A university workshop engraves signs, seals, circuit boards and small dies in plastic, wood, brass and aluminium. It needs a floor-standing three-axis CNC engraving machine for staff and students, who work standing and wear eye protection. The workshop runs the machines itself and pays for repairs. Wearing parts should therefore be standard and shared, greasing must not disturb the table, and a faulty electrical unit must be reachable without lifting the machine.

The room is shared, so people should be able to talk beside a running machine. Chips and metal dust must be caught and kept out of the electrics. One button must stop every drive, and nothing may restart by itself when it is released or when the mains returns. Separate service units may stand nearby.

It is a middle-priced product, 150 a year. The maker is a small machine builder with sheet-metal and machining shops. It cannot pay for press tools or moulds at this volume, and its deburring drum takes pieces up to 300 mm long.

| Need | Target or limit |
|---|---|
| Plate engraved in one clamping | 300 × 210 mm |
| Cutter tip over the table surface | 0 to 90 mm |
| Load on the table | 20 kg |
| Traverse speed | 6 m/min level, 3 m/min vertical |
| Cutting power and speed | 0.8 kW, up to 24,000 rpm |
| Cutter shank in stock | 3.175 mm |
| Repeatability | 0.05 mm |
| Table surface above floor | 750 to 950 mm |
| Space, doors shut, plugs in, all axes moving; loose leads and lines to separate units aside | 900 wide, 900 deep, 1,500 mm high |
| Mass | 180 kg at most |
| Supply | 220 V single-phase, 2 kW |

# The design

**What the cutter and the load ask**

0.8 kW at 24,000 rpm is 0.32 N m. On a 3.175 mm cutter that is 0.32 / 0.00159 = 200 N at the edge, the cutting force at rated torque. The table also carries 20 kg, about 200 N.

**1. Move the table, not the gantry**

A moving gantry would carry an iron beam of about 18 kg, two columns and the head. A moving table weighs about 10 kg, or 30 kg loaded. The table's price is depth: 300 mm of table plus 306 mm of travel sweeps 606 mm. The base with its covers is 687 mm deep, so the 900 mm limit allows it. The gantry stands still on two columns.

**2. Put the electrics underneath**

With its cable chain at full reach the machine sweeps 809 mm in width, so a control box beside it would not fit in 900 mm. A table surface at 854 mm leaves room for a cabinet 622 mm high below. A rimmed tray forms its roof and catches chips. No cable passes through the tray; those from bed and gantry go over its rear rim.

**3. Keep the head close to the work**

- The columns are 158 mm high. The tip travels 106 mm, from 100 mm above the table surface to 6 mm into it.
- At its lowest the tip is 202 mm below the beam's centre. A 200 N force along the beam makes 40 N m there, or about 630 N on each pair of blocks, which stand 64 mm apart. Taller columns would lengthen that lever.
- Bed, columns and beam are grey iron. An aluminium beam of the same section would save about 11 kg, needed only if the enclosure takes the machine over 180 kg, and bend about 1.6 times as far (110 against 70 GPa).

**4. One drive for all three axes**

| | Choice |
|---|---|
| Motor | NEMA 23 stepper, 1.8 N m holding |
| Screw | 16 mm ball screw, 5 mm lead |
| Guides | two 15 mm rails, four blocks |
| Screw bearings | matched 7001 pair at the motor end, floating 6000 at the far end |

- I take 0.8 N m at 1,200 rpm. Thrust is 2π × 0.8 × 0.9 / 0.005 = 900 N. The loaded table needs about 300 N: 200 N cutting, 60 N for 30 kg at 2 m/s², and drag.
- A 5 mm lead makes a full motor step 0.025 mm. With a 10 mm lead it would be 0.05 mm, the whole repeatability allowance.
- The slide and spindle weigh about 50 N and turn the unpowered Z screw with about 0.035 N m. Motor detent and seal drag should give about 0.11 N m, so I fit no brake.
- The far bearing floats because 500 mm of screw grows 0.06 mm in 10 K.
- The Z motor is larger than it need be, but the workshop stocks one motor, coupling and bearing set.
- Rails lie against 3 mm shoulders. Supports and motor mounts are dowelled, so replacements return to their places.

**5. Keep chips off the drives**

- Bellows cover the beam, and a small one closes the gap under the Z slide.
- The Y drive lies under a steel deck. Two risers 12 mm thick carry the table through 16 mm slots. The slots end 16.5 mm inboard of the rails, so chips fall on the saddle or the bed floor, not straight onto the rails. The floor drains into the tray.

**6. A table that can be renewed**

The 18 mm aluminium table carries a 10 mm phenolic board that can be skimmed. At full depth the cutter stays 4 mm above the table, but the board's steel screws reach 6 mm above it. I therefore set the controller to stop the tip, probed at each cutter change, 7 mm above the table. T-slots lie at ±52.5 and ±157.5 mm, so the outer pair clears a 300 mm plate.

**7. A quiet spindle**

An air-cooled spindle needs a fan that is loud and blows dust about. I buy a 65 mm water-cooled spindle with an ER11 collet. It needs two 6 mm tubes and a cooler standing apart. The hood is fixed to the Z body and the spindle moves inside it, so the chain needs to follow X only.

**8. Electrics as a drawer**

- With its rear leads off, two front screws free it. It draws out 480 mm under guides, up to two stop screws.
- Machine and mains leads unplug at its rear wall; two earth lugs unscrew there.
- A fan blowing outward would draw metal dust in at the front vents and every gap. Mine blows inward through a filter on the rear wall, so air only leaves at the vents. It runs whenever the mains switch is on, and its mat comes out from behind for washing.
- The stop button drops the contactor that feeds inverter and motor supply, and trips the mains switch, which must be set again by hand. A mains failure does the same.
- Inverter 1.5 kW, motor supply 0.35 kW and control supply 0.024 kW make 1.87 kW of rated output, before losses; the 0.8 kW spindle leaves part of the inverter's unused. 2 kW at 220 V is 9.1 A at unity power factor, close to the 10 A breaker. Rectifier inputs draw more, so the current must be worked out with the units' own power factors; above 10 A they need chokes or power-factor correction.

**Cables and tubes**

Head cables and water tubes run through the chain behind the beam. Cables then go down the left column, through the bed and over the tray's rim to keyed plugs. The spindle's leads form a coil under the hood, which gives Z its slack.

**Making 150 a year**

- Bed, columns and beam: sand cast, then milled where they locate something. Bed and beam are stress relieved. One column pattern serves both sides.
- Cabinet, tray, deck and covers: laser-cut and bent steel, mostly 1.5 and 2 mm, welded where needed and powder coated. No press tools.
- Small sheet pieces are tumbled. Those too large for the drum have exposed edges broken 0.3 mm by hand.
- Moving plates, table, Z body and nut housings: milled 6061-T6, anodised.
- Bearing supports: milled steel.
- Bought: motors, screws, rails, bearings, bellows, chain, spindle, pendant, drivers, inverter, supplies and connectors.

**Order of assembly**

1. Weld and coat the cabinet; fit its feet.
2. Bolt the bed through turned feet to the cabinet's cross rails.
3. Fit the Y drive, saddle and risers.
4. Join beam and columns, then set them on the bed. A dowel hole on the left places the gantry; a slot on the right squares it.
5. Fit deck, end covers and table.
6. Build X, then Z, then clamp the spindle.
7. Lay cables and tubes; close covers and hood.
8. Hang the door. Wire the drawer on the bench, slide it in, fit its stop screws through the open door and plug it up.
9. Set homing and the depth limit, test earth and stop circuit, skim the board.

**Service**

The Y blocks are greased through four 13 mm holes in the bed's ends, with the end covers off and the table on. X is greased behind its bellows, Z with the hood off.

**Check against the brief**

| Target | Verdict |
|---|---|
| 300 × 210 mm plate | Met: the cutter covers 370 × 278 mm of the table |
| Tip 0 to 90 mm | Met: −3 to 100 mm within the controller's limit |
| 20 kg load | With the load at a table corner the worst block carries about 75 + 234 + 83 = 392 N, against some 10 kN rated for its size; blocks stay on their rails at both ends; to be tested |
| 6 and 3 m/min | 1,200 and 600 rpm; torque at speed to be tested |
| 0.8 kW, 24,000 rpm | Met by the spindle's rating |
| 3.175 mm shank | Met: ER11 collet, 3.175 mm |
| 0.05 mm repeatability | To be tested |
| Surface 750 to 950 mm | Met: 854 mm |
| 900 × 900 × 1,500 mm | Met without the enclosure: 809 wide, about 850 deep with cable bends, 1,363 high |
| 180 kg | Estimated 145 kg, possibly about 161, without the enclosure; to be weighed with it |
| 220 V, 2 kW | Mains power and current at full load to be tested |
| Talking beside it | To be tested |
| Stop, no restart | Provided by the circuit; to be tested |
| Greasing, access to electrics | Met for the drawer, and without the enclosure for the guide blocks, with access needed behind the machine; reaching the Y ball nut's nipple with the table on is to be tested |
| Standard, shared wearing parts | Met: one motor, coupling and bearing set; screws and rails differ in length |
| Chips and dust caught and kept out of the electrics | Missed for thrown chips and fine dust: the tray catches falling chips, but nothing encloses the cutter. A dust extractor standing apart must draw from the enclosure named below; noise is then to be tested. The electrics get filtered air while the machine is on; with it off, dust can drift in until the vents have the mat or shutter named below; the drawer's temperature with the filter is to be tested |
| Middle price | Not costed; parts, castings and labour must be priced for 150 a year before release |

**Weak spots I accept**

- With no encoders, a lost step goes unnoticed until the next homing.
- The deck slots are partly open, so the Y drive relies on its wipers and on cleaning.

**Weak spots I do not accept**

- With the mains off no air leaves at the vents, and dust can drift in. The machine must be vacuumed, not blown clean, and the vents need a filter mat or a shutter.
- The table passes the columns with 3 mm to spare, a pinch point, and the cutter has no guard.
- At the right end of X the chain stands 67 mm outside the end cap.

A clear enclosure must cover table, head and chain and close in to the tray's rim, with a door that stays locked until spindle and axes stand still and keeps them from starting while open. It must let the end covers off for greasing, fit the space limit and weigh at most 180 − 161 = 19 kg.

**Open points**

The model below still lacks these, and all hold up release:

- enclosure and door lock
- extraction: the port in the enclosure, and the air flow that catches fine dust
- the mat or shutter behind the front vents

design.py (build123d, millimetres) builds the pieces and their assembly, and ends with product, the parts list, where each made piece names the folder of its shop programs. Its other words: bodies: what moves as one, the first standing still; joins: how the copies of a body hold; joints: a tree, each at 0 in the pose drawn; after: joints that move first; holds_by: the pair that keeps a setting, or hand, or load; stops: copies that meet at the end of a range; couples: gears, screws, belts and cables; cables: drawn only; order: each copy with the way it comes from, and how far; show: about six seconds of the product at work; slings: cloth or cord fast to two bodies; carries: the load of its use; yearly: how many are made in a year; spec: the ratings, loads, sizes and flows of such a product; drives: what moves each axis; tools: tool points with their payload; unit: two parts of one bought reducer or screw. Part 1 of 4:

FILE: design.py
"""Three-axis CNC engraver: fixed gantry, moving table, water-cooled spindle, on its control cabinet."""

import collections
import functools
import math

from build123d import *


X, Y, Z = Vector(1, 0, 0), Vector(0, 1, 0), Vector(0, 0, 1)


def grid(xs, ys, zs):
    return [Vector(x, y, z) for x in xs for y in ys for z in zs]


def both(size, middle=0):
    return middle - size, middle + size


def row(count, pitch, middle=0):
    return [middle + (k - (count - 1) / 2) * pitch for k in range(count)]


# Sheet and threads
SHEET, PLATE, HEAVY, STRAP = 1.5, 2, 3, 4
GAP = 1.5  # round the door and the panel
EDGE_BREAK = 0.3  # on sheets that hands meet and that are too large for the tumbler
PITCH = {3: 0.5, 4: 0.7, 5: 0.8, 6: 1, 8: 1.25, 10: 1.5, 12: 1.75}
CLEAR = {3: 3.4, 4: 4.5, 5: 5.5, 6: 6.6, 8: 9, 10: 11, 12: 13.5}
CLINCH = {3: (4.2, 6.3, 1.5), 4: (5.4, 7.9, 2), 6: (8.7, 11, 4)}  # press nuts: hole, across, high
PIN_SEAT = 5.97  # reamed under size for a 6 mm pin
DOWEL, PIN, DOWEL_IN, TIGHT, EASY = 6, 4, 8, -0.01, 0.02  # ISO 2338, half in each piece: pressed into one, a sliding fit in the other
CAST_FILLET, LEAD_IN = 3, 0.5
SINK = {3: (6.5, 3.5), 4: (8, 4.5), 5: (10, 5.5), 6: (11, 6.5)}  # counterbores: across, deep

# Cabinet; heights from its lower edge
FOOT_H = 50
CAB_W, CAB_H, CAB_FLANGE = 470, 622, 30
CAB_D = 680
CAB_IN = CAB_W / 2 - SHEET
CROSS_W, CROSS_H = 60, 25
FEET = grid(both(200), both(280), [CROSS_H])
FRONT_W = 404  # door and panel
DOOR_Z, DOOR_H, DOOR_D, DOOR_SWING = 38, 310, 16, 95
HINGE_X, HINGE_Y, HINGE_PIN, LUG_T, HINGE_WASHER = -193, 8, 6, 5, 1.6
LUG_BACK, STAY_R, STAY_W, STAY_FOOT = 11, 110, 20, (40, 170)
STAY_TURN = DOOR_SWING + math.degrees(math.asin((LUG_BACK + 5 / 2) / STAY_R))  # from the door to the stay's M5 screw
STAY_SCREW = Vector(STAY_R, 0, LUG_T).rotate(Axis.Z, STAY_TURN)
LOCK_X, LOCK_Z, LOCK_D, LOCK_FLATS, LOCK_SQUARE, LOCK_PLAY = 163, 150, 19, 16, 6, 0.5
PANEL_Z, PANEL_H, PANEL_FLANGE = 390, 190, 25
PANEL_SCREWS = grid(both(141), [0], [181])
VENTS, VENT_PITCH, VENT_X, VENT_ROWS, VENT_SLOT = 21, 8.5, -64, (95, 135), (3.5, 28)
KEYPAD_AT, KEYPAD_CUT = Vector(137, 0, 133), (56, 64)
ROCKER_AT, ROCKER_CUT, ROCKER_DEEP = Vector(108, 0, 65), (34, 28), 44
STOP_AT, STOP_D = Vector(163, 0, 72), 22  # standard 22 mm operator
SOCKET_AT, SOCKET_CUT, SOCKET_SLOT, SOCKET_PITCH = Vector(-92, 0, 33), (53, 11), (110, 4), 130
TIES = [Vector(VENT_X + k * VENT_PITCH, 0, z) for k, z in ((3.5, VENT_ROWS[1] - 7), (5.5, VENT_ROWS[0]))]  # they hold the pendant's cable, each round a web of the vents
TIE_LOOP, TIE_OUT = 12, 7
STRIKE_Z = 60  # where the panel's side flanges are backed, level with the stop button
EARTH_AT, TOOTHED, LUG, LUG_L, NUT_H = Vector(-205, 0, 425), 0.5, 0.8, 16, 3.2  # an earth stud and its stack
MAINS_PLUG_AT, PLUG_AXIS = Vector(0, CAB_D / 2 + 75, 0), 12
TRAY_W, TRAY_D, TRAY_RIM = 526, 710, 18
TRAY_RELIEF = 0.5  # at the rim's corners
EDGING_L = 464  # under the cables, on the tray's rear rim

# Backplate, the drawer that carries the electrics; places from the panel's lower edge
BACK_W, BACK_Y, BACK_RIM = 396, (5, 675.5), 20  # it shuts the mains off from the cupboard below
WALL_W, WALL_H, WALL_LAP = 370, 168, 8  # its rear wall, which laps a window in the cabinet
RUNNER_W, GUIDE_LIP, GUIDE_PLAY, DRAW_OUT = 54, 12, 1, 480
DRAWER_STOPS = grid(both(180), [(CAB_D + DRAW_OUT) / 2], [SHEET])
FAN_AT, FAN, FAN_PITCH = Vector(35, BACK_Y[1], 88), 120, 105
FAN_FILTER, FAN_FILTER_FOOT = 10, 2  # how deep it is, and how thick under the screws' heads
INLET_AT, INLET_CUT = Vector(140, BACK_Y[1], 85), (27.5, 20)  # IEC 60320 C14
BREAKER_AT, BREAKER_CUT = Vector(140, BACK_Y[1], 135), (45, 22)
POWER_PORTS, SIGNAL_PORTS = (grid(row(4, 35, -102), [BACK_Y[1]], [z]) for z in (50, 115))
PORTS = {"Spindle": (20, POWER_PORTS[:1]), "Drive": (16, POWER_PORTS[1:]), "Signal": (12, SIGNAL_PORTS)}  # GX20, GX16 and GX12 sockets
PORT_THREAD, PORT_FLANGE, PORT_PLUG_L = 8, 2, 38
WALL_EARTHS = Vector(160, BACK_Y[1], 35), Vector(-160, BACK_Y[1], 145)  # for the cabinet and for the bed
BACK_TOP = SHEET + PLATE
BACK_STUDS = grid(row(3, 150), [16], [BACK_TOP])
BOARD_AT, BOARD, BOARD_T, STANDOFF = Vector(-85, 105, BACK_TOP), (160, 100), 1.6, 10
BOARD_HOLES = grid(both(75), both(45), [0])
BOARD_PLUGS = {"supply": (-60, 42), "pendant": (0, -40), "inverter": (72, 0), "probe": (42, 42), "stop": (56, 42)}
BOARD_PLUGS |= {f"{axis} drive": (-72, y) for axis, y in zip("XYZ", row(3, -22))} | {f"{axis} home": (x, 42) for axis, x in zip("XYZ", row(3, 20))}
DRIVERS_AT, DRIVER_HOLES = grid(row(3, 55, -110), [255], [BACK_TOP]), grid([0], both(56), [0])
SUPPLY_AT, SUPPLY_HOLES = Vector(-69, 425, BACK_TOP), grid(both(102), both(45), [0])
INVERTER_AT, INVERTER_HOLES = Vector(130, 220, BACK_TOP), grid(both(36), both(65), [0])
FILTER_AT, FILTER_HOLES = Vector(30, 255, BACK_TOP), grid([0], both(38), [0])
DIN_AT, DIN_HOLES, DIN_L = Vector(112, 420, BACK_TOP), grid(both(60), [0], [0]), 140
DIN_PLACES = {"supply": -56, "contactor": -19, "terminals": 30}
EAR = 2  # the feet of these units

# One linear axis; x runs from the motor's face along the screw, z up from the supports' seat
MOTOR, MOTOR_L, MOTOR_PILOT, MOTOR_PITCH, MOTOR_FLANGE = 57, 76, 38.1, 47.14, 5  # NEMA 23
MOTOR_SOCKET, MOTOR_LEAD = Vector(0, -32.5, -64), Vector(0, -37.5, -46)  # from the motor's face: its socket, and where the cable leaves the plug
MOTOR_PLATE, SCREW_H, SCREW_D, LEAD = 10, 25, 16, 5
PLATE_PINS = grid([MOTOR_PLATE], both(48), [-1])
MOTOR_HOLES = grid([0], both(MOTOR_PITCH / 2), both(MOTOR_PITCH / 2, SCREW_H))
COUPLING_X, COUPLING_L, SCREW_X = 11, 30, 27
SUPPORT_W, SUPPORT_FOOT, TOWER_W, TOWER_H, SUPPORT_BOLTS = 60, 18, 40, 43, 25
FIXED_X, FIXED_L, FLOAT_L, NIP = 57, 26, 14, 0.3  # the cover stands off by the nip, and so clamps the outer rings
FIXED_BOLTS, FLOAT_BOLTS, SUPPORT_PINS = grid(both(6.5, FIXED_L / 2), both(SUPPORT_BOLTS), [0]), grid([FLOAT_L / 2], both(SUPPORT_BOLTS), [0]), both(13)
BEARING_W, FIXED_BEARING, FLOAT_BEARING, LIP_D = 8, (12, 17.1, 28), (10, 15.1, 26), 23  # 7001 and 6000: bore, inner ring, outside
COVER_T, COVER_W, SPIGOT, COVER_HOLES = 4, 36, 2, grid([0], both(13), both(13, SCREW_H))
SEAL = 17, 25, 3  # radial shaft seal: shaft, seat, wide
SPACER_L, LOCKNUT_L = 8, 8
THRUST_X = FIXED_X + SPIGOT  # where the pair of bearings begins
BUFFER_L, BUFFER_H = 10, 6
NUT_D, NUT_FLANGE, NUT_FLANGE_D, NUT_PCD = 28, 10, 48, 38  # DIN 69051 nut, 16 x 5
NUT_HOLES = grid([0], both(NUT_PCD / 2 * math.sqrt(0.5)), both(NUT_PCD / 2 * math.sqrt(0.5)))
HOUSING_L, HOUSING_W, HOUSING_AHEAD = 42, 38, 22
HOUSING_HOLES = grid(both(7, 6), both(14), [0])
RAIL, RAIL_SEAT, RAIL_X, RAIL_PITCH, RAIL_SINK = 15, 22, 61, 60, 5.3  # 15 mm profile rail
BLOCK_L, BLOCK_W, BLOCK_H, BLOCK_PITCH, BLOCKS_APART = 61.4, 34, 28, 26, 64
DATUM_H, DATUM_W, DATUM_R = 3, 2.5, 9.5  # the shoulders that rails and blocks are pushed against
NIPPLE_Z, NIPPLE_D, GREASE_WAY = 24, 5, 13  # a block's grease nipple, over its rail's seat; the hole for the gun
CARRIER_Z, CARRIER_L, CARRIER_T = RAIL_SEAT + BLOCK_H, 127, 12
HOME = FIXED_X + FIXED_L + BUFFER_L + NUT_FLANGE + HOUSING_AHEAD  # the carrier's middle, nearest the motor
SWITCH_X, SWITCH_L, SWITCH_W, SWITCH_HOLES = 18, 36, 18, grid([8], both(5.25), [0])
FLAG_L, FLAG_GAP, FLAG_SCREWS = 23, 1.5, grid([0], both(4.5), [CARRIER_T / 2])  # the flag passes over the switch, 7 mm before the buffer


class Slideway:
    """An axis: its frame, its travel, its rails, and where its carrier stands."""

    def __init__(self, origin, way, up, travel, gauge, rail, at):
        self.plane = Plane(origin, x_dir=way, z_dir=up)
        self.frame, self.way, self.up = self.plane.location, way, up
        self.travel, self.gauge, self.rail, self.at = travel, gauge, rail, at
        self.far = HOME + travel + HOUSING_L - HOUSING_AHEAD + BUFFER_L  # the floating support's face
        self.carrier = self.frame * Pos(at, 0, CARRIER_Z)
        self.rail_pitches = row(int((rail - 20) / RAIL_PITCH) + 1, RAIL_PITCH, rail / 2)
        self.rail_holes = grid([RAIL_X + x for x in self.rail_pitches], both(gauge / 2), [RAIL_SEAT])
        self.datum = gauge / 2 + RAIL / 2
        self.support_holes = [p + X * x for x, bolts in ((FIXED_X, FIXED_BOLTS), (self.far, FLOAT_BOLTS)) for p in bolts]
        self.support_pins = grid([FIXED_X + FIXED_L / 2, self.far + FLOAT_L / 2], SUPPORT_PINS, [0])
        self.switch = Vector(SWITCH_X, gauge / 2, RAIL_SEAT)
        self.switch_holes = [self.switch + p for p in SWITCH_HOLES]
        self.flag = Vector(-CARRIER_L / 2, gauge / 2, 0)
        self.blocks = grid(both(BLOCKS_APART / 2), both(gauge / 2), [0])
        self.block_holes = [b + p for b in self.blocks for p in grid(both(BLOCK_PITCH / 2), both(BLOCK_PITCH / 2), [0])]

    def on_screw(self, x):
        return self.frame * Pos(x, 0, SCREW_H) * Rot(0, 90, 0)

    def point(self, x, y, z):
        return self.plane.from_local_coords((x, y, z))


# Base; heights from the bed's underside
TRAY_Z = FOOT_H + CAB_H
BED_FOOT_D, BED_FOOT_H, BED_PAD = 40, 25, 3  # a milled pad of the bed stands on each foot
BED_Z, BED_W, BED_Y, BED_H = TRAY_Z + PLATE + BED_FOOT_H + BED_PAD, 466, (-280, 262), 118
BED_WALL, BED_FLOOR, BED_SEAT, BRACKET_SEAT = 7, 7, 20, 14
BED_BOLTS, BED_BOSS = grid(both(170), (-205, 200), [0]), 20
BED_RIBS = (-130, -20, 80)
BED_DRAINS, DRAIN_D = grid(both(70), [-205], [0]) + [Vector(0, 140, 0)], 9  # they drain the floor into the tray
DECK_Z = BED_Z + BED_H
DECK_Y, NOSE_Y, TAIL_Y, END_R, SKIRT = (-257, 230), -340, 347, 62, 116
SLOT_X, SLOT_W, SLOT_Y = 88, 16, (-265, 222)
STIFFENER_W, STIFFENER_H, STIFFENER_PLAY = 66, 25, 2
DECK_HOLE = Vector(-27, 182, 0)
NOSE_SCREWS = grid(both(207), [-269], [0])
DECK_SCREWS = grid(both(190), [-246], [0]) + grid(both(194), [218], [0])
DECK_PLAY, LEDGE = 1.5, (186, 208)  # round the cast columns; the bed's ledge behind them
TAIL_SCREWS = grid(both(216), [246], [0])
BRACKET_T, BRACKET_W, BRACKET_FOOT, BRACKET_BOLTS, BRACKET_PIN = 15, 104, 14, 37, 47
WAY_X, WAY_W, WAY_R = (-222, -186), 44, 6  # cable way through the bed
BED_EARTH = Vector(-120, 232, BED_SEAT + RAIL_SEAT)

# Table
TABLE_W, TABLE_D, TABLE_T, TABLE_Y, TABLE_LIFT = 400, 300, 18, -146, 6
TOP_T, TOP_RIM, GUTTER_W, GUTTER_D = 10, 5, 18, 7
RIM_DROP = 1.5  # the rim lies beyond the cutter's reach and stays under the skimmed field
T_SLOTS, T_THROAT, T_HEAD, T_DEPTHS = row(4, 105), 8, 14.5, (6, 13)  # throat and head room of DIN 650, for DIN 508 M6 nuts
T_END, T_ENTRY = 134, 20  # a nut drops in at either end
TABLE_BOLTS = grid(both(SLOT_X), row(4, 45), [0])
TOP_SCREWS, TOP_SINK = grid((-171, -105, 0, 105, 171), both(105), [0]), 8
RISER_L, RISER_T, RISER_BOLTS, SADDLE_W = 150, 12, row(3, 50), 280
TABLE_Z = DECK_Z + TABLE_LIFT
ACRYLIC_T, LOWER_SHEET, UPPER_SHEET = 5, (376, 318, -5), (330, 348, -14)  # wide, deep, set forward
WORK_Z = TABLE_Z + TABLE_T + TOP_T + 2 * ACRYLIC_T
PENDANT_AT, PENDANT_TURN, PENDANT_L, PENDANT_W, PENDANT_H = Vector(-38, -175, WORK_Z), 24, 164, (94, 114), 36
KEY, KEYS, DISPLAY, DISPLAY_X = 15, grid(row(4, 17.5, -35), row(4, 17.5), [PENDANT_H - 1]), (43, 78), 41

# Gantry
COLUMN_X, COLUMN_Y, COLUMN_T, COLUMN_H = 203, 123, 30, 158
COLUMN_FOOT, TOE_H, COLUMN_ROOT, COLUMN_HEAD, COLUMN_NECK = 162, 22, 118, 74, 14
COLUMN_WEB, COLUMN_ROOF, COLUMN_CORNER = 7, 12, 4.5
FOOT_BOLTS = grid(both(70), [0], both(9, COLUMN_T / 2))
FOOT_DOWEL, DOWEL_SLOT = Vector(42, 0, COLUMN_T / 2), 9
BEAM_DOWELS, BEAM_BOLTS = grid(both(12), [COLUMN_H], [7]), grid(both(9), [COLUMN_H], [17])
COLUMN_COVER_W, COLUMN_SCREWS, COLUMN_TIES = 68, grid(both(29), (20, 110), [COLUMN_T]), grid([0], (35, 105), [0])
BEAM_L, BEAM_H, BEAM_REAR, BEAM_Z = 600, 144, 148, DECK_Z + COLUMN_H + 72
BEAM_BACK, BEAM_WEB, BEAM_LIP, LIP_T, CHANNEL_W = 20, 8, 40, 8, 62
BEAM_RIBS = row(4, 145)
BEAM_MID = MOTOR_PLATE + BEAM_L / 2
BEAM_FRONT, STRIP_REAR, STRIP_LIP = 58, 23, 9  # from the supports' seat
STRIP_PLAY = 0.5  # to each end plate
STRIP_SCREWS, LIFTING_HOLES = grid((-250, -120, 120, 250), [0], [32]), grid(both(140), [BEAM_H / 2], [6])
LIFTING_DEPTH = 16  # for DIN 580 M8 eye bolts, whose shank is 13 long
END_H, END_BOLTS = 151, grid([0], (-62, -44, 44, 62), [6])
BELLOWS_H, BELLOWS_Z, BELLOWS_FRAME, PLEATS, CLOTH = 130, (44, 56), 6, 19, 0.6
BELLOWS_SCREWS, BELLOWS_EAR, BELLOWS_LAND = grid([0], both(44), [52]), 5, 3  # the screws' tips stand out of the frame, over the land
CARRIAGE_H, BODY_BOLTS = 122, grid(both(26), row(3, 50), [0])
COVER_X, COVER_LOW, COVER_R, COVER_REACH, DUCT_H = (-99, 9.5), -102, 28, 73, 23  # from the motor's face
COVER_VENTS, COVER_VENT = grid([-49], row(13, 8.9, -15), [0]), (33, 3)
LID_X, LID_Z = 4, 28
COVER_SCREWS = grid([LID_X], (-54, 50), [BEAM_FRONT])
COVER_PLAY = 1  # motor cover and end cap are screwed to two faces of their plates and stand off the others
COVER_WAY, COVER_SLOT = Vector(COVER_REACH, -89, -BEAM_BACK - COVER_PLAY - SHEET), (132, 20, 8)  # half of it is a notch in the cover's edge
CAP_X, CAP_R = (-3, 33), 18  # from the beam's end
CAP_SCREWS = grid([LID_X], both(40), [-BEAM_BACK])
CHAIN_Y, CHAIN_W, CHAIN_H, CHAIN_R, CHAIN_PITCH = 175, 38, 24, 92, 25
CHAIN_Z, CHAIN_ENDS, CHAIN_TURN, CHAIN_TONGUE = 1092, (-205, 70), 214, 22
CHAIN_HOLES = grid([12], both(10), [0])
CHAIN_TRAY, CHAIN_TRAY_DROP = (-232, 296), 15

# Head
HEAD_X, SPINDLE_Y, SPINDLE_Z = 22, -45, 986
BODY_L, BODY_FLOOR, BODY_WALL, BODY_SIDE, BODY_FOOT = 302, 8, 5, 55, 8
BODY_ENDS = grid([0], (-55, -41, 41, 55), [7])
SLIDE_W, SLIDE_BELLOWS = 114, (44, 55)
SLIDE_PLEATS, SLIDE_FRAME = 7, 4  # folded up, the bellows leaves the lower buffer its stroke
SLIDE_FRAME_SCREWS, SLIDE_EAR_SCREWS = grid([0], both(38), [49]), grid([CARRIER_L / 2 - 6], both(39), [CARRIER_T])
SPINDLE_D, SPINDLE_L, SPINDLE_NOSE, NUT_Z, TIP_Z, SHANK = 65, 182, 16, (-43, -30), -60, 3.175
CLAMP_L, CLAMP_W, CLAMP_FOOT, CLAMP_NOSE, CLAMP_SLIT = 70, 76, 12, 53, 2
CLAMP_BOLTS, PINCH_Y, PINCH_Z, PINCH_SEAT = grid(both(29), both(51), [CARRIER_T]), -43, both(18), 11
HOOD_Z, HOOD_SKIRT, HOOD_CHIN, HOOD_SEAM = 1363, 335, 280, 24
HOOD_FACETS = ((65, 91, 33), (48, 108, 49), (48, 149, 75), (26, 171, 99))  # each crease: half width, forward, down
SKIRT_RELIEF = 1.5  # from the crease
HOOD_PLAY = 0.3  # on each side of the Z body, its plates and the head back, as all are coated
BODY_W = 2 * (HOOD_FACETS[0][0] - SHEET - HOOD_PLAY)
HOOD_SCREWS = grid([0], [-15], (-17, -198, -293))
PLUG_AT, PLUG_D = Vector(-65, -21, -48), 12
HOLDER_AT, HOLDER, HOLDER_PITCH, PROBE_D, PROBE_L, PROBE_SEAT = Vector(-65, -20, -131), (19, 38, 23), 27, 16, 37, 4
HEAD_BACK_H, HEAD_BACK_SCREWS, HEAD_WAY, HEAD_SLOT = 152, grid((-56, -40), [0], [-140]), Vector(0, SHEET, -66), (112, 24, 10)
CHAIN_ARM, CHAIN_ARM_SCREWS = (26, 64), grid((40, 56), [0], [-140])

X_WAY = Slideway((-BEAM_MID, BEAM_REAR - BEAM_BACK, BEAM_Z), X, -Y, 370, 84, 500, BEAM_MID + HEAD_X)
Y_WAY = Slideway((0, 258, BED_Z + BED_SEAT), -Y, Z, 306, 240, 440, 258 - TABLE_Y)
BODY_Y = BEAM_REAR - BEAM_BACK - CARRIER_Z - CARRIER_T
Z_WAY = Slideway((HEAD_X, BODY_Y - BODY_FLOOR, 1280), -Z, -Y, 106, 78, 240, 153)
WAYS = X_WAY, Y_WAY, Z_WAY
SADDLE_TOP = BED_Z + BED_SEAT + CARRIER_Z + CARRIER_T
CLAMP_BACK = BODY_Y - BODY_FLOOR - CARRIER_Z - CARRIER_T - SPINDLE_Y

CABINET = Pos(0, 0, FOOT_H)
FRONT = CABINET * Pos(0, -CAB_D / 2, 0)
REAR = CABINET * Rot(0, 0, 180) * Pos(0, -CAB_D / 2, 0)
DOOR, PANEL = FRONT * Pos(0, 0, DOOR_Z), FRONT * Pos(0, 0, PANEL_Z)
LOCK = DOOR * Pos(LOCK_X, 0, LOCK_Z) * Rot(90, 0, 0)
BED, DECK, TABLE = Pos(0, 0, BED_Z), Pos(0, 0, DECK_Z), Pos(0, TABLE_Y, TABLE_Z)
PENDANT = Pos(PENDANT_AT) * Rot(0, 0, PENDANT_TURN)
COLUMNS = [Plane((s * COLUMN_X, COLUMN_Y, DECK_Z), x_dir=Y * s, z_dir=X * s).location for s in (-1, 1)]
HOOD, SPINDLE = Pos(HEAD_X, BODY_Y, HOOD_Z), Pos(HEAD_X, SPINDLE_Y, SPINDLE_Z)
CLAMP = Pos(HEAD_X, SPINDLE_Y, Z_WAY.carrier.position.Z)


def seen_from(frame, other, spots):
    """Points given in the other frame, as this one has them."""
    return [(frame.inverse() * other * Pos(p)).position for p in spots]


def shifted(spots, x=0, y=0, z=0):
    return [p + Vector(x, y, z) for p in spots]


# Features


def block(xs, ys, zs, mode=Mode.ADD):
    with Locations((sum(xs) / 2, sum(ys) / 2, sum(zs) / 2)):
        Box(abs(xs[1] - xs[0]), abs(ys[1] - ys[0]), abs(zs[1] - zs[0]), mode=mode)


def blocks(spots, size, mode=Mode.ADD):
    with Locations(*spots):
        Box(*size, mode=mode)


def rods(d, spots, way, length, mode=Mode.ADD):
    with Locations(*[Plane(p, z_dir=way).location for p in spots]):
        Cylinder(d / 2, length, align=(Align.CENTER, Align.CENTER, Align.MIN), mode=mode)


def drill(d, spots, way, depth):
    rods(d, spots, way, depth, Mode.SUBTRACT)


def bore(d, at, way, depth):
    """A seat, with a lead-in at its mouth."""
    drill(d, [at], way, depth)
    with Locations(Plane(at, z_dir=way).location):
        Cone(d / 2 + LEAD_IN, d / 2, LEAD_IN, align=(Align.CENTER, Align.CENTER, Align.MIN), mode=Mode.SUBTRACT)


def tap(m, spots, way, depth):
    """A blind thread, with the core hole that runs on under it."""
    drill(m, spots, way, depth)
    drill(round(m - PITCH[m] + 0.04, 1), spots, way, depth + 2 * PITCH[m])


def ream(d, spots, way, depth):
    """A dowel's hole, with the drill's point under it."""
    core = round(d - 0.2, 1) / 2
    drill(d, spots, way, depth)
    drill(2 * core, spots, way, depth + 0.5)
    with Locations(*[Plane(p + way * (depth + 0.5), z_dir=way).location for p in spots]):
        Cone(core, 0, 0.6 * core, align=(Align.CENTER, Align.CENTER, Align.MIN), mode=Mode.SUBTRACT)


def counterbore(m, spots, way, depth):
    drill(CLEAR[m], spots, way, depth)
    drill(SINK[m][0], spots, way, SINK[m][1])


def outline(plane, corners):
    """A sketch through corners (x, y) or (x, y, radius)."""
    with BuildSketch(plane) as sketch:
        Polygon(*[c[:2] for c in corners], align=None)
        for r in {c[2] for c in corners if len(c) > 2}:
            fillet([sketch.vertices().sort_by_distance((*c[:2], 0))[0] for c in corners if c[2:] == (r,)], r)
    return sketch.sketch


def square(xs, ys, r=0):
    return [(x, y, r) if r else (x, y) for x, y in ((xs[0], ys[0]), (xs[1], ys[0]), (xs[1], ys[1]), (xs[0], ys[1]))]


def oblong(plane, xs, ys, r=0):
    return outline(plane, square(xs, ys, r))


def opening(plane, length, width, r):
    return oblong(plane, both(length / 2), both(width / 2), r)


def slots(plane, spots, length, width, turn=0):
    with BuildSketch(plane) as sketch:
        with Locations(*spots):
            SlotOverall(length, width, rotation=turn)
    return sketch.sketch


def hexagon(plane, across):
    with BuildSketch(plane) as sketch:
        RegularPolygon(across / 2, 6, major_radius=False)
    return sketch.sketch


def turned(corners, mode=Mode.ADD):
    """A half section (radius, z) turned about Z."""
    revolve(outline(Plane.XZ, corners), Axis.Z, mode=mode)


def ring(inside, outside, z0, z1):
    turned([(inside / 2, z0), (outside / 2, z0), (outside / 2, z1), (inside / 2, z1)])


def legs(points):
    """Along each leg of a line, and to its left."""
    ways = [(Vector(*b[:2]) - Vector(*a[:2])).normalized() for a, b in zip(points, points[1:])]
    return ways, [Z.cross(way) for way in ways]


def section(plane, points, t):
    """Bent sheet seen on edge: one skin runs through the points, the metal lies to their left. The inside radius is t, or a point's third number."""
    ways, lefts = legs(points)
    near, far = [points[0]], [tuple(Vector(*points[0]) + lefts[0] * t)[:2]]
    for k, point in enumerate(points[1:-1]):
        r, inward = (*point[2:], t)[0], ways[k].cross(ways[k + 1]).Z > 0
        mitre = (lefts[k] + lefts[k + 1]) * (t / (1 + lefts[k].dot(lefts[k + 1])))
        near.append((*point[:2], r + t * inward))
        far.append((*tuple(Vector(*point[:2]) + mitre)[:2], r + t * (not inward)))
    return outline(plane, [*near, points[-1], tuple(Vector(*points[-1]) + lefts[-1] * t)[:2], *far[::-1]])


def bent(plane, points, t, span):
    """That section, from one end of span to the other along the plane's normal."""
    extrude(section(plane.offset(span[0]), points, t), span[1] - span[0], plane.z_dir)


def faceted(plane, points, t, spans):
    """Bent sheet whose legs taper: each leg has a span at its start and one at its end."""
    ways, lefts = legs(points)
    turns = [0, *(math.atan2(a.cross(b).Z, a.dot(b)) for a, b in zip(ways, ways[1:])), 0]
    backs = [(t + t * (turn > 0)) * math.tan(abs(turn) / 2) for turn in turns]
    place, aim = plane.from_local_coords, lambda way: plane.from_local_coords(way) - plane.origin
    for k, (first, last) in enumerate(spans):
        start, end = Vector(*points[k]) + ways[k] * backs[k], Vector(*points[k + 1]) - ways[k] * backs[k + 1]
        length = (end - start).length
        face = Plane(place(start), x_dir=aim(ways[k]), z_dir=aim(-lefts[k]))
        extrude(outline(face, [(0, first[0]), (length, last[0]), (length, last[1]), (0, first[1])]), t, aim(lefts[k]))
        if turn := turns[k + 1]:
            low, high = max(last[0], spans[k + 1][0][0]), min(last[1], spans[k + 1][0][1])
            edge = oblong(Plane(place(end), x_dir=aim(lefts[k]), z_dir=aim(ways[k])), (0, t), (low, high))
            centre = end + lefts[k] * (2 * t if turn > 0 else -t)
            revolve(edge, Axis(place(centre), plane.z_dir * math.copysign(1, turn)), math.degrees(abs(turn)))


def break_edges(sheet, t, size, where=None):
    """Chamfers a sheet's cut faces against both skins: those asked for, or all but the short ends in a folded corner. With size 0 it stays as the laser leaves it."""
    if size:
        meeting = collections.Counter(vertex for edge in sheet.edges() for vertex in edge.vertices())
        cuts = sheet.faces().filter_by(lambda face: any(math.isclose(edge.length, t, abs_tol=0.01) for edge in face.edges()))
        chosen = cuts.filter_by(where or (lambda face: face.area > 60 * t or all(meeting[vertex] < 4 for vertex in face.vertices())))
        on_skins = set((sheet.faces() - cuts).edges())
        chamfer([edge for edge in chosen.edges() if edge in on_skins], size)


def inset(corners, by):
    """The corners of an outline, drawn anticlockwise, with every side moved in."""
    lefts = legs([*corners, corners[0]])[1]
    moves = [(a + b) * (by / (1 + a.dot(b))) for a, b in zip([lefts[-1], *lefts], lefts)]
    return [(x + move.X, y + move.Y, *rest) for (x, y, *rest), move in zip(corners, moves)]


def drafted(corners, at, zs, angle, mode=Mode.ADD):
    """A cast shape between two heights, with that outline at one height. A positive angle narrows it upward."""
    loft([outline(PLAN.offset(z), inset(corners, (z - at) * math.tan(math.radians(angle)))) for z in zs], ruled=True, mode=mode)


def cast_pocket(corners, mouth, floor, draft, past=0):
    """A pocket with that outline at its mouth, and a fillet round its floor."""
    way = math.copysign(1, mouth - floor)
    with BuildPart() as pocket:
        drafted(corners, mouth, (floor, mouth + way * past), -way * draft)
        fillet(pocket.edges().group_by(Axis.Z)[0 if way > 0 else -1], CAST_FILLET)
    add(pocket.part, mode=Mode.SUBTRACT)


PLAN, SIDE, FACE = Plane.XY, Plane.YZ, Plane.XZ  # seen along z, along x, and from the front


# Cabinet


def cabinet_wall():
    bent(PLAN, [(-CAB_W / 2, CAB_FLANGE), (-CAB_W / 2, 0), (CAB_W / 2, 0), (CAB_W / 2, CAB_FLANGE)], SHEET, (0, CAB_H))


def window(xs, zs, r=1):
    extrude(oblong(FACE, xs, zs, r), SHEET, Y, mode=Mode.SUBTRACT)


def make_cabinet_front(edge=EDGE_BREAK):
    with BuildPart() as front:
        cabinet_wall()
        for z, height in ((DOOR_Z, DOOR_H), (PANEL_Z, PANEL_H)):
            window(both(FRONT_W / 2 + GAP), (z - GAP, z + height + GAP))
        break_edges(front, SHEET, edge)
    return front.part


def make_cabinet_rear(edge=EDGE_BREAK):
    with BuildPart() as rear:
        cabinet_wall()
        window(both(WALL_W / 2 - WALL_LAP), (PANEL_Z + BACK_TOP + WALL_LAP, PANEL_Z + WALL_H - WALL_LAP), 5)  # for the drawer's plugs and fan
        break_edges(rear, SHEET, edge)
        drill(CLEAR[4], [EARTH_AT], Y, SHEET)  # a patch of 16 mm round it is left bare on both faces
    return rear.part


def make_cabinet_side(edge=EDGE_BREAK):
    with BuildPart() as side:
        block((0, SHEET), both(CAB_D / 2 - CAB_FLANGE), (0, CAB_H))
        break_edges(side, SHEET, edge)
    return side.part


def make_cabinet_floor():
    with BuildPart() as floor:
        extrude(oblong(PLAN, both(CAB_IN), both(CAB_D / 2 - SHEET), 4), SHEET, Z)
        drill(32, shifted(FEET, z=-CROSS_H), Z, SHEET)
    return floor.part


def make_cross_rail(edge=EDGE_BREAK):
    with BuildPart() as rail:
        bent(SIDE, [(CROSS_W / 2, -CROSS_H), (CROSS_W / 2, 0), (-CROSS_W / 2, 0), (-CROSS_W / 2, -CROSS_H)], HEAVY, both(CAB_IN))
        break_edges(rail, HEAVY, edge)
        drill(CLEAR[12], grid(both(FEET[-1].X), [0], [0]), -Z, HEAVY)
        drill(CLEAR[10], grid(both(BED_BOLTS[-1].X), [0], [0]), -Z, HEAVY)
    return rail.part


def make_runner():
    # The head of a stop screw runs along the relief in its edge
    reach = CAB_IN - DRAWER_STOPS[-1].X - SINK[6][0] / 2 - GUIDE_PLAY
    with BuildPart() as runner:
        bent(FACE, [(RUNNER_W, 0), (0, 0), (0, -25)], PLATE, both(CAB_D / 2 - CAB_FLANGE))
        extrude(oblong(PLAN, (reach, RUNNER_W + 2), both(DRAW_OUT / 2 + SINK[6][0] / 2), 1), PLATE, -Z, mode=Mode.SUBTRACT)
    return runner.part


def make_drawer_guide():
    # On the runner; its lip holds the backplate's rim down when the drawer is out
    top = BACK_RIM - SHEET + GUIDE_PLAY
    with BuildPart() as guide:
        bent(FACE, [(-GUIDE_LIP, top), (0, top), (0, 0), (22, 0)], PLATE, both(CAB_D / 2 - CAB_FLANGE))
    return guide.part


def make_panel_stop():
    with BuildPart() as stop:
        extrude(oblong(FACE.offset(-SHEET), both(170), (PANEL_H - 18, PANEL_H + 16), 3), STRAP, Y)
        drill(4, PANEL_SCREWS, Y, SHEET + STRAP)
    return stop.part


def make_door_strike():
    with BuildPart() as strike:
        bent(PLAN, [(-14, DOOR_D), (GAP + 1, DOOR_D), (GAP + 1, SHEET), (24, SHEET)], SHEET, both(30))
    return strike.part


def make_hinge_lug():
    with BuildPart() as lug:
        extrude(outline(PLAN, [(-18, SHEET - HINGE_Y), (18, SHEET - HINGE_Y), (18, LUG_BACK, 5), (-18, LUG_BACK, 5)]), LUG_T, Z)
        drill(PIN_SEAT, [(0, 0, 0)], Z, LUG_T)
    return lug.part


def make_door_stay():
    # A quadrant about the hinge, on the door's lower flange; the screw in its end meets the door stop
    front = 2 * SHEET - HINGE_Y
    with BuildPart() as stay:
        with BuildSketch():
            with BuildLine(mode=Mode.PRIVATE):
                arc = CenterArc((0, 0), STAY_R, 0, STAY_TURN)
            SlotArc(arc, STAY_W)
        extrude(amount=LUG_T)
        extrude(oblong(PLAN, STAY_FOOT, (front, DOOR_D - HINGE_Y), 2), LUG_T, Z)
        block(STAY_FOOT, (-STAY_W, front), (0, LUG_T), Mode.SUBTRACT)
        drill(5, [STAY_SCREW], -Z, LUG_T)
    return stay.part


def pan(xs, ys, t, rim, relief=0):
    """A sheet with its four edges bent up; the notch at each corner reaches past the bends by the relief."""
    notch = 2 * t + relief
    bent(FACE, [(xs[0], rim), (xs[0], 0), (xs[1], 0), (xs[1], rim)], t, (notch - ys[1], -notch - ys[0]))
    bent(SIDE, [(ys[0], rim), (ys[0], 0), (ys[1], 0), (ys[1], rim)], t, (xs[0] + notch, xs[1] - notch))


def make_tray(edge=EDGE_BREAK):
    # No cable passes through it: it is the roof of the electrics, and the bed's feet cover its four holes
    with BuildPart() as tray:
        pan(both(TRAY_W / 2), both(TRAY_D / 2), PLATE, TRAY_RIM, TRAY_RELIEF)
        break_edges(tray, PLATE, edge)
        drill(CLEAR[10], BED_BOLTS, Z, PLATE)
    return tray.part


def make_door(edge=EDGE_BREAK):
    with BuildPart() as door:
        pan(both(FRONT_W / 2), (-DOOR_H, 0), SHEET, DOOR_D)
        break_edges(door, SHEET, edge)
        drill(HINGE_PIN + 0.2, [(HINGE_X, 0, HINGE_Y)], -Y, DOOR_H)
        with BuildSketch():
            with Locations((LOCK_X, -LOCK_Z)):
                Circle(LOCK_D / 2 + 0.15)
                Rectangle(LOCK_FLATS + 0.3, 2 * LOCK_D, mode=Mode.INTERSECT)
        extrude(amount=SHEET, mode=Mode.SUBTRACT)
    return door.part


def make_lock_cam():
    with BuildPart() as cam:
        extrude(oblong(PLAN, (-10, 36), both(9), 6), PLATE, Z)
        block(both(LOCK_SQUARE / 2 + 0.1), both(LOCK_SQUARE / 2 + 0.1), (0, PLATE), Mode.SUBTRACT)
    return cam.part


SOCKET_SCREWS = grid(both(SOCKET_PITCH / 2, SOCKET_AT.X), [0], [SOCKET_AT.Z])


def make_control_panel(edge=EDGE_BREAK):
    with BuildPart() as panel:
        bent(SIDE, [(0, PANEL_H), (0, 0), (PANEL_FLANGE, 0)], SHEET, both(FRONT_W / 2 - 2 * SHEET))
        bent(PLAN, [(-FRONT_W / 2, DOOR_D), (-FRONT_W / 2, 0), (FRONT_W / 2, 0), (FRONT_W / 2, DOOR_D)], SHEET, (2 * SHEET, PANEL_H))
        extrude(slots(FACE, [(x, z) for x in row(VENTS, VENT_PITCH, VENT_X) for z in VENT_ROWS], VENT_SLOT[1], VENT_SLOT[0], 90), SHEET, Y, mode=Mode.SUBTRACT)
        for width, height in (SOCKET_CUT, SOCKET_SLOT):
            window(both(width / 2, SOCKET_AT.X), both(height / 2, SOCKET_AT.Z), 0.5)
        break_edges(panel, SHEET, edge)
        for at, (width, height) in ((KEYPAD_AT, KEYPAD_CUT), (ROCKER_AT, ROCKER_CUT)):  # these stay square, for the units' catches
            window(both(width / 2, at.X), both(height / 2, at.Z), 0.5)
        drill(STOP_D + 0.3, [STOP_AT], Y, SHEET)
        drill(CLEAR[4], PANEL_SCREWS, Y, SHEET)
        drill(CLEAR[3], SOCKET_SCREWS, Y, SHEET)
        drill(3, BACK_STUDS, -Z, BACK_TOP)
    return panel.part


UNIT_SCREWS = [at + p for at in DRIVERS_AT for p in DRIVER_HOLES] + [at + p for at, holes in ((SUPPLY_AT, SUPPLY_HOLES), (INVERTER_AT, INVERTER_HOLES), (FILTER_AT, FILTER_HOLES)) for p in holes]
DIN_SCREWS, BOARD_POSTS = [DIN_AT + p for p in DIN_HOLES], [BOARD_AT + p for p in BOARD_HOLES]


FAN_HOLES = [FAN_AT + p for p in grid(both(FAN_PITCH / 2), [0], both(FAN_PITCH / 2))]


def make_backplate(edge=EDGE_BREAK):
    wall = FACE.offset(-BACK_Y[1])
    with BuildPart() as plate:
        bent(FACE, [(-BACK_W / 2, BACK_RIM), (-BACK_W / 2, SHEET), (BACK_W / 2, SHEET), (BACK_W / 2, BACK_RIM)], PLATE, (2 * PLATE - BACK_Y[1], -BACK_Y[0]))
        bent(SIDE, [(BACK_Y[0], SHEET), (BACK_Y[1], SHEET), (BACK_Y[1], WALL_H)], PLATE, both(WALL_W / 2))
        for z in row(11, 10):
            extrude(slots(wall, [(FAN_AT.X, FAN_AT.Z + z)], round(2 * math.sqrt(56**2 - z**2)), 6), PLATE, -Y, mode=Mode.SUBTRACT)
        break_edges(plate, PLATE, edge)  # the holes of press nuts and snap-in units stay square
        drill(CLEAR[3], BACK_STUDS, -Z, PLATE)
        drill(CLINCH[4][0], UNIT_SCREWS + DIN_SCREWS, -Z, PLATE)
        drill(CLINCH[3][0], BOARD_POSTS, -Z, PLATE)
        drill(CLINCH[6][0], DRAWER_STOPS, Z, PLATE)
        for at, (width, height) in ((INLET_AT, INLET_CUT), (BREAKER_AT, BREAKER_CUT)):
            extrude(oblong(wall, both(width / 2, at.X), both(height / 2, at.Z), 0.5), PLATE, -Y, mode=Mode.SUBTRACT)
        for d, spots in PORTS.values():
            drill(d + 0.2, spots, -Y, PLATE)
        drill(CLEAR[4], [*FAN_HOLES, *WALL_EARTHS], -Y, PLATE)
    return plate.part


def make_interface_board():
    with BuildPart() as board:
        Box(*BOARD, BOARD_T, align=(Align.CENTER, Align.CENTER, Align.MIN))
        drill(3.2, BOARD_HOLES, Z, BOARD_T)
    return board.part


# Parts that the three axes share


def support(length, bolts):
    block((0, length), both(SUPPORT_W / 2), (0, SUPPORT_FOOT))
    block((0, length), both(TOWER_W / 2), (0, TOWER_H))
    drill(CLEAR[5], bolts, Z, SUPPORT_FOOT)
    ream(PIN + EASY, grid([length / 2], SUPPORT_PINS, [0]), Z, DOWEL_IN + 0.5)


def make_fixed_support():
    with BuildPart() as housing:
        support(FIXED_L, FIXED_BOLTS)
        block((0, NIP), both(SUPPORT_W), (0, TOWER_H), Mode.SUBTRACT)
        bore(FIXED_BEARING[2], (NIP, 0, SCREW_H), X, SPIGOT + 2 * BEARING_W - NIP)  # H7; the cover holds the outer rings against the lip
        drill(LIP_D, [(0, 0, SCREW_H)], X, FIXED_L)
        bore(SEAL[1], (FIXED_L, 0, SCREW_H), -X, SEAL[2])  # H8
        tap(3, shifted(COVER_HOLES, NIP), X, 8)
        tap(4, [(FIXED_L, 0, BUFFER_H)], -X, 8)
    return housing.part


def make_floating_support():
    with BuildPart() as housing:
        support(FLOAT_L, FLOAT_BOLTS)
        bore(FLOAT_BEARING[2], (0, 0, SCREW_H), X, FLOAT_L)  # H7; the outer ring slides as the screw warms
        tap(4, [(0, 0, BUFFER_H)], X, 8)
    return housing.part


def make_bearing_cover():
    with BuildPart() as cover:
        extrude(oblong(SIDE, both(COVER_W / 2), both(COVER_W / 2, SCREW_H), 4), COVER_T, -X)
        rods(FIXED_BEARING[2] - 0.05, [(0, 0, SCREW_H)], X, SPIGOT)
        drill(LIP_D, [(-COVER_T, 0, SCREW_H)], X, COVER_T + SPIGOT)
        bore(SEAL[1], (-COVER_T, 0, SCREW_H), X, SEAL[2])  # H8
        drill(CLEAR[3], COVER_HOLES, -X, COVER_T)
    return cover.part


def make_bearing_spacer():
    with BuildPart() as spacer:
        ring(FIXED_BEARING[0] + 0.1, SEAL[0], 0, SPACER_L)
    return spacer.part


def make_nut_housing():
    with BuildPart() as housing:
        block((0, HOUSING_L), both(HOUSING_W / 2), (-NUT_FLANGE_D / 2, CARRIER_Z - SCREW_H))
        bore(NUT_D, (0, 0, 0), X, HOUSING_L)  # H7 for the DIN 69051 nut, which is 0.04 under
        tap(5, NUT_HOLES, X, 12)
        tap(5, shifted(HOUSING_HOLES, HOUSING_AHEAD, 0, CARRIER_Z - SCREW_H), -Z, 11)
    return housing.part


def carrier(way, width):
    """The plate that rides on an axis' four blocks and its nut. The blocks of one rail lie against its rib; the others and the nut are tightened where they run."""
    rib = BLOCK_W / 2 - way.gauge / 2
    block(both(CARRIER_L / 2), both(width / 2), (0, CARRIER_T))
    block(both(CARRIER_L / 2), (rib, rib + DATUM_W), (-DATUM_H, 0))
    counterbore(4, shifted(way.block_holes, z=CARRIER_T), -Z, CARRIER_T)
    counterbore(5, shifted(HOUSING_HOLES, z=CARRIER_T), -Z, CARRIER_T)
    tap(3, [way.flag + p for p in FLAG_SCREWS], X, 6)


def make_home_flag():
    low = RAIL_SEAT + SWITCH_W + FLAG_GAP - CARRIER_Z
    with BuildPart() as flag:
        bent(FACE, [(-FLAG_L, low), (0, low), (0, CARRIER_T - 1)], SHEET, both(SWITCH_W / 2))
        drill(CLEAR[3], FLAG_SCREWS, -X, SHEET)
        drill(NIPPLE_D, [(0, 0, NIPPLE_Z - BLOCK_H)], -X, SHEET)  # for the grease gun's needle
    return flag.part


def motor_seat(thickness):
    bore(MOTOR_PILOT + 0.05, (0, 0, SCREW_H), X, thickness)  # NEMA 23 pilot
    drill(4, MOTOR_HOLES, X, thickness)


def guide_holes(frame, way, floor):
    """The holes for an axis' rails, switch and supports."""
    tap(4, seen_from(frame, way.frame, way.rail_holes), -Z, 9)
    tap(3, seen_from(frame, way.frame, way.switch_holes), -Z, 9)
    drill(5, seen_from(frame, way.frame, way.support_holes), -Z, floor)
    drill(PIN + TIGHT, seen_from(frame, way.frame, way.support_pins), -Z, floor)


def rail_seats(way, ends, wall):
    """Both seats of a trough, sunk between the rails' shoulders; by the home switch they run out to the walls."""
    half = [(ends[1], way.datum), (RAIL_X, way.datum), (RAIL_X, wall, DATUM_R), (ends[0], wall)]
    extrude(outline(PLAN.offset(RAIL_SEAT), half + [(x, -y, *r) for x, y, *r in half[::-1]]), DATUM_H, Z, mode=Mode.SUBTRACT)


# Base


def cast_boss(xs, ys, top, r=4):
    with BuildPart() as boss:
        drafted(square(xs, ys, r), BED_FLOOR, (BED_FLOOR, top), 1.5)
        block((xs[0] - 4, xs[1] + 4), (ys[0] - 4, ys[1] + 4), (BED_FLOOR - 1, BED_FLOOR))
        fillet(boss.faces().filter_by(PLAN).group_by(Axis.Z)[1][0].inner_wires()[0].edges(), CAST_FILLET)
    return boss.part


@functools.cache
def bed_casting(stock=0):
    """The bed as cast, with that much stock on the faces that are milled."""
    top, side, pad, boss = BED_H + stock, BED_W / 2 - BED_WALL, COLUMN_X - 1, 180
    front, rear, toe = BED_Y[0] + BED_WALL, BED_Y[1] - BED_WALL, COLUMN_Y - COLUMN_FOOT / 2 - 4
    half = [(boss, front, 10), (boss, front + 37, 6), (side, front + 37, 10), (side, toe, 10), (pad, toe, 6), (pad, LEDGE[1], 6), (*LEDGE, 6), (LEDGE[0], rear, 10)]
    fixed, floating = (Y_WAY.point(x, 0, 0).Y for x in (FIXED_X + FIXED_L / 2, Y_WAY.far + FLOAT_L / 2))
    rail = Y_WAY.point(RAIL_X + Y_WAY.rail + 5, 0, 0).Y, Y_WAY.point(SWITCH_X - 1, 0, 0).Y
    with BuildPart() as bed:
        drafted(square(both(BED_W / 2), BED_Y, 4), BED_H, (0, top), 1)
        cast_pocket(half + [(-x, y, r) for x, y, r in half[::-1]], BED_H, BED_FLOOR, 1.5, stock)
        drafted(square(both(BRACKET_W / 2 + 10), (rear - 15, rear + 25), 5), BED_H, (BRACKET_SEAT - 2, top), -1.5, Mode.SUBTRACT)
        drafted(square(WAY_X, both(WAY_W / 2, COLUMN_Y), WAY_R), 0, (0, top), -1.5, Mode.SUBTRACT)
        ribs = [cast_boss(both(side + 1), both(4, y), BED_SEAT - 3, 2) for y in BED_RIBS]
        ridges = [cast_boss(both(14, x), rail, BED_SEAT + RAIL_SEAT + DATUM_H + stock) for x in both(Y_WAY.gauge / 2 + 2)]
        support_seats = [cast_boss(both(SUPPORT_W / 2 + 4), both(length / 2 + 4, y), BED_SEAT + stock) for y, length in ((fixed, FIXED_L), (floating, FLOAT_L))]
        bolt_bosses = [cast_boss(both(15, p.X), both(15, p.Y), BED_BOSS, 12) for p in BED_BOLTS]
        add(ribs + support_seats + bolt_bosses + [cast_boss(both(BRACKET_W / 2 + 2), (rear - 17, rear + 4), BRACKET_SEAT + stock)])
        add(ridges)
        with Locations(*BED_BOLTS):
            Cone(BED_FOOT_D / 2 + 2 - 0.1 * (BED_PAD + stock), BED_FOOT_D / 2 + 2, BED_PAD + stock, align=(Align.CENTER, Align.CENTER, Align.MAX))
        fillet(bed.edges().filter_by(GeomType.CIRCLE).filter_by(lambda edge: edge.is_closed and abs(edge.center().Z) < 0.01), 2)
        for ys in ((BED_RIBS[0] + 16, BED_RIBS[1] - 16), (BED_RIBS[1] + 16, BED_RIBS[2] - 16)):
            drafted(square(both(85), ys, 15), 0, (0, BED_FLOOR), -2, Mode.SUBTRACT)
    return bed.part


BRACKET_SCREWS, BRACKET_PINS = (grid([BRACKET_T / 2], both(y), [BRACKET_SEAT - BED_SEAT]) for y in (BRACKET_BOLTS, BRACKET_PIN))
GANTRY_DOWELS = [seen_from(BED, column, [FOOT_DOWEL])[0] for column in COLUMNS]

def make_bed():
    seat, rails_from = BED_SEAT + RAIL_SEAT, Y_WAY.point(RAIL_X, 0, 0).Y
    with BuildPart() as bed:
        add(bed_casting())
        block(both(Y_WAY.datum), (BED_Y[0] + 2 * BED_WALL, rails_from), (seat, seat + DATUM_H), Mode.SUBTRACT)  # the rails' seats, between their shoulders
        block(both(Y_WAY.datum + 20), (rails_from, BED_Y[1] - 2 * BED_WALL), (seat, seat + DATUM_H), Mode.SUBTRACT)
        for x in both(SLOT_X):  # for the ends of the deck's stiffeners
            block(both(STIFFENER_W / 2, x), both(BED_W), (BED_H - PLATE, BED_H), Mode.SUBTRACT)
        guide_holes(BED, Y_WAY, BED_SEAT)
        drill(10, shifted(BED_BOLTS, z=-BED_PAD), Z, BED_PAD + BED_BOSS)
        drill(DRAIN_D, BED_DRAINS, Z, BED_FLOOR)
        for y, way in zip(both(5 + (BED_Y[1] - BED_Y[0]) / 2, sum(BED_Y) / 2), (Y, -Y)):  # with nose and tail off, a grease gun reaches the blocks
            drill(GREASE_WAY, grid(both(Y_WAY.gauge / 2), [y], [seat + NIPPLE_Z]), way, 2 * BED_WALL + 2)
        tap(4, [BED_EARTH], -Z, 9)
        drill(6, seen_from(BED, Y_WAY.frame, BRACKET_SCREWS), -Z, BRACKET_SEAT)
        drill(PIN + TIGHT, seen_from(BED, Y_WAY.frame, BRACKET_PINS), -Z, BRACKET_SEAT)
        tap(4, shifted(NOSE_SCREWS + DECK_SCREWS + TAIL_SCREWS, z=BED_H), -Z, 10)
        tap(6, [p for column in COLUMNS for p in seen_from(BED, column, FOOT_BOLTS)], -Z, 16)
        # The left column's dowel places the gantry; the right one's slot squares it, whatever its span
        ream(DOWEL + EASY, GANTRY_DOWELS[:1], -Z, DOWEL_IN + 1)
        extrude(slots(PLAN.offset(BED_H), [tuple(GANTRY_DOWELS[1])[:2]], DOWEL_SLOT, DOWEL + EASY), DOWEL_IN + 1, -Z, mode=Mode.SUBTRACT)
    return bed.part


def make_bed_foot():
    with BuildPart() as foot:
        r, hole = BED_FOOT_D / 2, CLEAR[10] / 2
        turned([(hole, 0), (r - 1, 0), (r, 1), (r, BED_FOOT_H - 1), (r - 1, BED_FOOT_H), (hole, BED_FOOT_H)])
    return foot.part


def make_y_motor_bracket():
    seat = BRACKET_SEAT - BED_SEAT
    with BuildPart() as bracket:
        block((0, BRACKET_T), both(BRACKET_W / 2), (seat, seat + BRACKET_FOOT))
        block((0, MOTOR_PLATE), both(31), (seat, SCREW_H + 31))  # it ends short of the coupling, whose pinch screws stay in the open
        motor_seat(BRACKET_T)
        drill(CLEAR[6], BRACKET_SCREWS, Z, BRACKET_FOOT)
        drill(PIN + EASY, BRACKET_PINS, Z, BRACKET_FOOT)
    return bracket.part


def riser_slots(xs, z):
    extrude(slots(PLAN.offset(z), [(x, sum(SLOT_Y) / 2) for x in xs], SLOT_Y[1] - SLOT_Y[0], SLOT_W, 90), PLATE, Z, mode=Mode.SUBTRACT)


def make_deck(edge=EDGE_BREAK):
    # Narrow from the columns back, so that it goes in from the front. Its slots run out at the front edge, and only the buffer stops the table
    with BuildPart() as deck:
        block(both(BED_W / 2), (DECK_Y[0] + 0.25, DECK_Y[1] - 0.25), (0, PLATE))
        for side in (-1, 1):
            block((side * (COLUMN_X - DECK_PLAY), side * BED_W), (COLUMN_Y - COLUMN_FOOT / 2 - DECK_PLAY, DECK_Y[1]), (0, PLATE), Mode.SUBTRACT)
        riser_slots(both(SLOT_X), 0)
        break_edges(deck, PLATE, edge)
        drill(CLEAR[4], [*DECK_SCREWS, DECK_HOLE], Z, PLATE)
    return deck.part


def make_deck_stiffener():
    # A channel under each slot of the deck; its flat ends lie in the bed's front and rear walls
    half, inside = STIFFENER_W / 2, BED_WALL + STIFFENER_PLAY
    with BuildPart() as channel:
        bent(FACE, [(half, -STIFFENER_H), (half, 0), (-half, 0), (-half, -STIFFENER_H)], PLATE, (inside - BED_Y[1], -BED_Y[0] - inside))
        block(both(half - 2 * PLATE), BED_Y, (-PLATE, 0))
        riser_slots([0], -PLATE)
    return channel.part


def rounded_end(seam, end):
    points = [(seam, PLATE), (end, PLATE, END_R - PLATE), (end, -SKIRT)]
    bent(SIDE, points if end < seam else points[::-1], PLATE, both(BED_W / 2))


def make_nose(edge=EDGE_BREAK):
    with BuildPart() as nose:
        rounded_end(DECK_Y[0] - 0.25, NOSE_Y)
        break_edges(nose, PLATE, edge)
        drill(CLEAR[4], NOSE_SCREWS, Z, PLATE)
    return nose.part


def make_tail(edge=EDGE_BREAK):
    with BuildPart() as tail:
        rounded_end(DECK_Y[1] + 0.25, TAIL_Y)
        for side in (-1, 1):
            block((side * (COLUMN_X - DECK_PLAY + 0.5), side * BED_W / 2), (COLUMN_Y + COLUMN_FOOT / 2 + DECK_PLAY, DECK_Y[1] + 0.25), (0, PLATE))
        break_edges(tail, PLATE, edge)
        drill(CLEAR[4], TAIL_SCREWS, Z, PLATE)
    return tail.part


def cheek(length):
    """Closes the side of a rounded end; y runs from that end toward the bed."""
    extrude(outline(SIDE, [(0, -SKIRT), (2 * END_R, -SKIRT), (2 * END_R, 0), (0, 0, END_R - PLATE)]), PLATE / 2, X, both=True)
    block(both(PLATE), (length, 2 * END_R), (-SKIRT, 0), Mode.SUBTRACT)


def make_nose_cheek():
    with BuildPart() as plate:
        cheek(BED_Y[0] - NOSE_Y - PLATE - 2.5)
    return plate.part


def make_tail_cheek():
    with BuildPart() as plate:
        cheek(TAIL_Y - BED_Y[1] - PLATE - 2.5)
    return plate.part


# Table

SADDLE_BOLTS = grid(RISER_BOLTS, both(SLOT_X), [0])


def make_saddle():
    with BuildPart() as saddle:
        carrier(Y_WAY, SADDLE_W)
        counterbore(6, SADDLE_BOLTS, Z, CARRIER_T)
    return saddle.part


def make_riser():
    height = TABLE_Z - SADDLE_TOP
    with BuildPart() as riser:
        block(both(RISER_T / 2), both(RISER_L / 2), (0, height))
        tap(6, grid([0], RISER_BOLTS, [0]), Z, 13)
        tap(6, [(0, p.Y, height) for p in TABLE_BOLTS if p.X > 0], -Z, 12)
    return riser.part


def throats(top, depth):
    """The narrow part of the T-slots, with a round entry at each end."""
    blocks(grid(T_SLOTS, [0], [top - depth / 2]), (T_THROAT, 2 * T_END, depth), Mode.SUBTRACT)
    drill(T_ENTRY, grid(T_SLOTS, both(T_END), [top]), -Z, depth)


def make_table():
    # The T-slots are in the metal; entries and slots have one floor
    with BuildPart() as table:
        extrude(oblong(PLAN, both(TABLE_W / 2), both(TABLE_D / 2), 2), TABLE_T, Z)
        throats(TABLE_T, T_DEPTHS[1])
        blocks(grid(T_SLOTS, [0], [TABLE_T - sum(T_DEPTHS) / 2]), (T_HEAD, 2 * T_END, T_DEPTHS[1] - T_DEPTHS[0]), Mode.SUBTRACT)
        counterbore(6, shifted(TABLE_BOLTS, z=TABLE_T), -Z, TABLE_T)
        drill(CLEAR[4], TOP_SCREWS, Z, TABLE_T)
        drill(SINK[4][0], TOP_SCREWS, Z, TOP_SINK)
    return table.part


def make_table_board(drop=RIM_DROP):
    # A facing that can be skimmed; a clamp's bolt passes through it
    top, inset = PLAN.offset(TOP_T), TOP_RIM + GUTTER_W
    with BuildPart() as board:
        extrude(oblong(PLAN, both(TABLE_W / 2), both(TABLE_D / 2), 2), TOP_T - drop, Z)
        extrude(oblong(top, both(TABLE_W / 2 - TOP_RIM), both(TABLE_D / 2 - TOP_RIM), 5), GUTTER_D, -Z, mode=Mode.SUBTRACT)
        extrude(oblong(top, both(TABLE_W / 2 - inset), both(TABLE_D / 2 - inset)), GUTTER_D, -Z)
        throats(TOP_T, TOP_T)
        drill(SINK[6][0], TABLE_BOLTS, Z, TOP_T)
        tap(4, TOP_SCREWS, Z, 7.1)
    return board.part


def clear_sheet(width, depth, forward):
    block(both(width / 2), both(depth / 2, forward), (0, ACRYLIC_T))


def make_backing_sheet():
    with BuildPart() as sheet:
        clear_sheet(*LOWER_SHEET)
    return sheet.part


def make_work_sheet():
    with BuildPart() as sheet:
        clear_sheet(*UPPER_SHEET)
    return sheet.part


# Gantry


@functools.cache
def column_casting(stock=2):
    """The column as cast, lying on its inner face; foot, toes and head have stock."""
    half = [(COLUMN_FOOT / 2, -stock), (COLUMN_FOOT / 2, TOE_H + stock), (COLUMN_ROOT / 2, TOE_H + stock, 5), (COLUMN_HEAD / 2, COLUMN_H - COLUMN_NECK, 20), (COLUMN_HEAD / 2, COLUMN_H + stock)]
    with BuildPart() as column:
        drafted(half + [(-x, *rest) for x, *rest in half[::-1]], 0, (0, COLUMN_T), 1)
        cast_pocket(square(both(WAY_W / 2), (-20, COLUMN_H - COLUMN_ROOF - stock), 5), COLUMN_T, COLUMN_WEB, 2)
    return column.part


def column_cuts():
    """Where the column is milled: each cut's outline, and the height that it goes down to."""
    toe = COLUMN_ROOT / 2 + 1
    return [
        (oblong(PLAN, both(COLUMN_FOOT), (-20, 0)), 0),
        (oblong(PLAN, both(COLUMN_FOOT), (COLUMN_H, COLUMN_H + 20)), 0),
        (oblong(PLAN, (toe, COLUMN_FOOT), (TOE_H, TOE_H + 20), COLUMN_CORNER), 0),
        (oblong(PLAN, (-COLUMN_FOOT, -toe), (TOE_H, TOE_H + 20), COLUMN_CORNER), 0),
        (oblong(PLAN, both(WAY_W / 2 - 1), (COLUMN_H - COLUMN_ROOF - 20, COLUMN_H - COLUMN_ROOF), COLUMN_CORNER), COLUMN_WEB + CAST_FILLET),
    ]
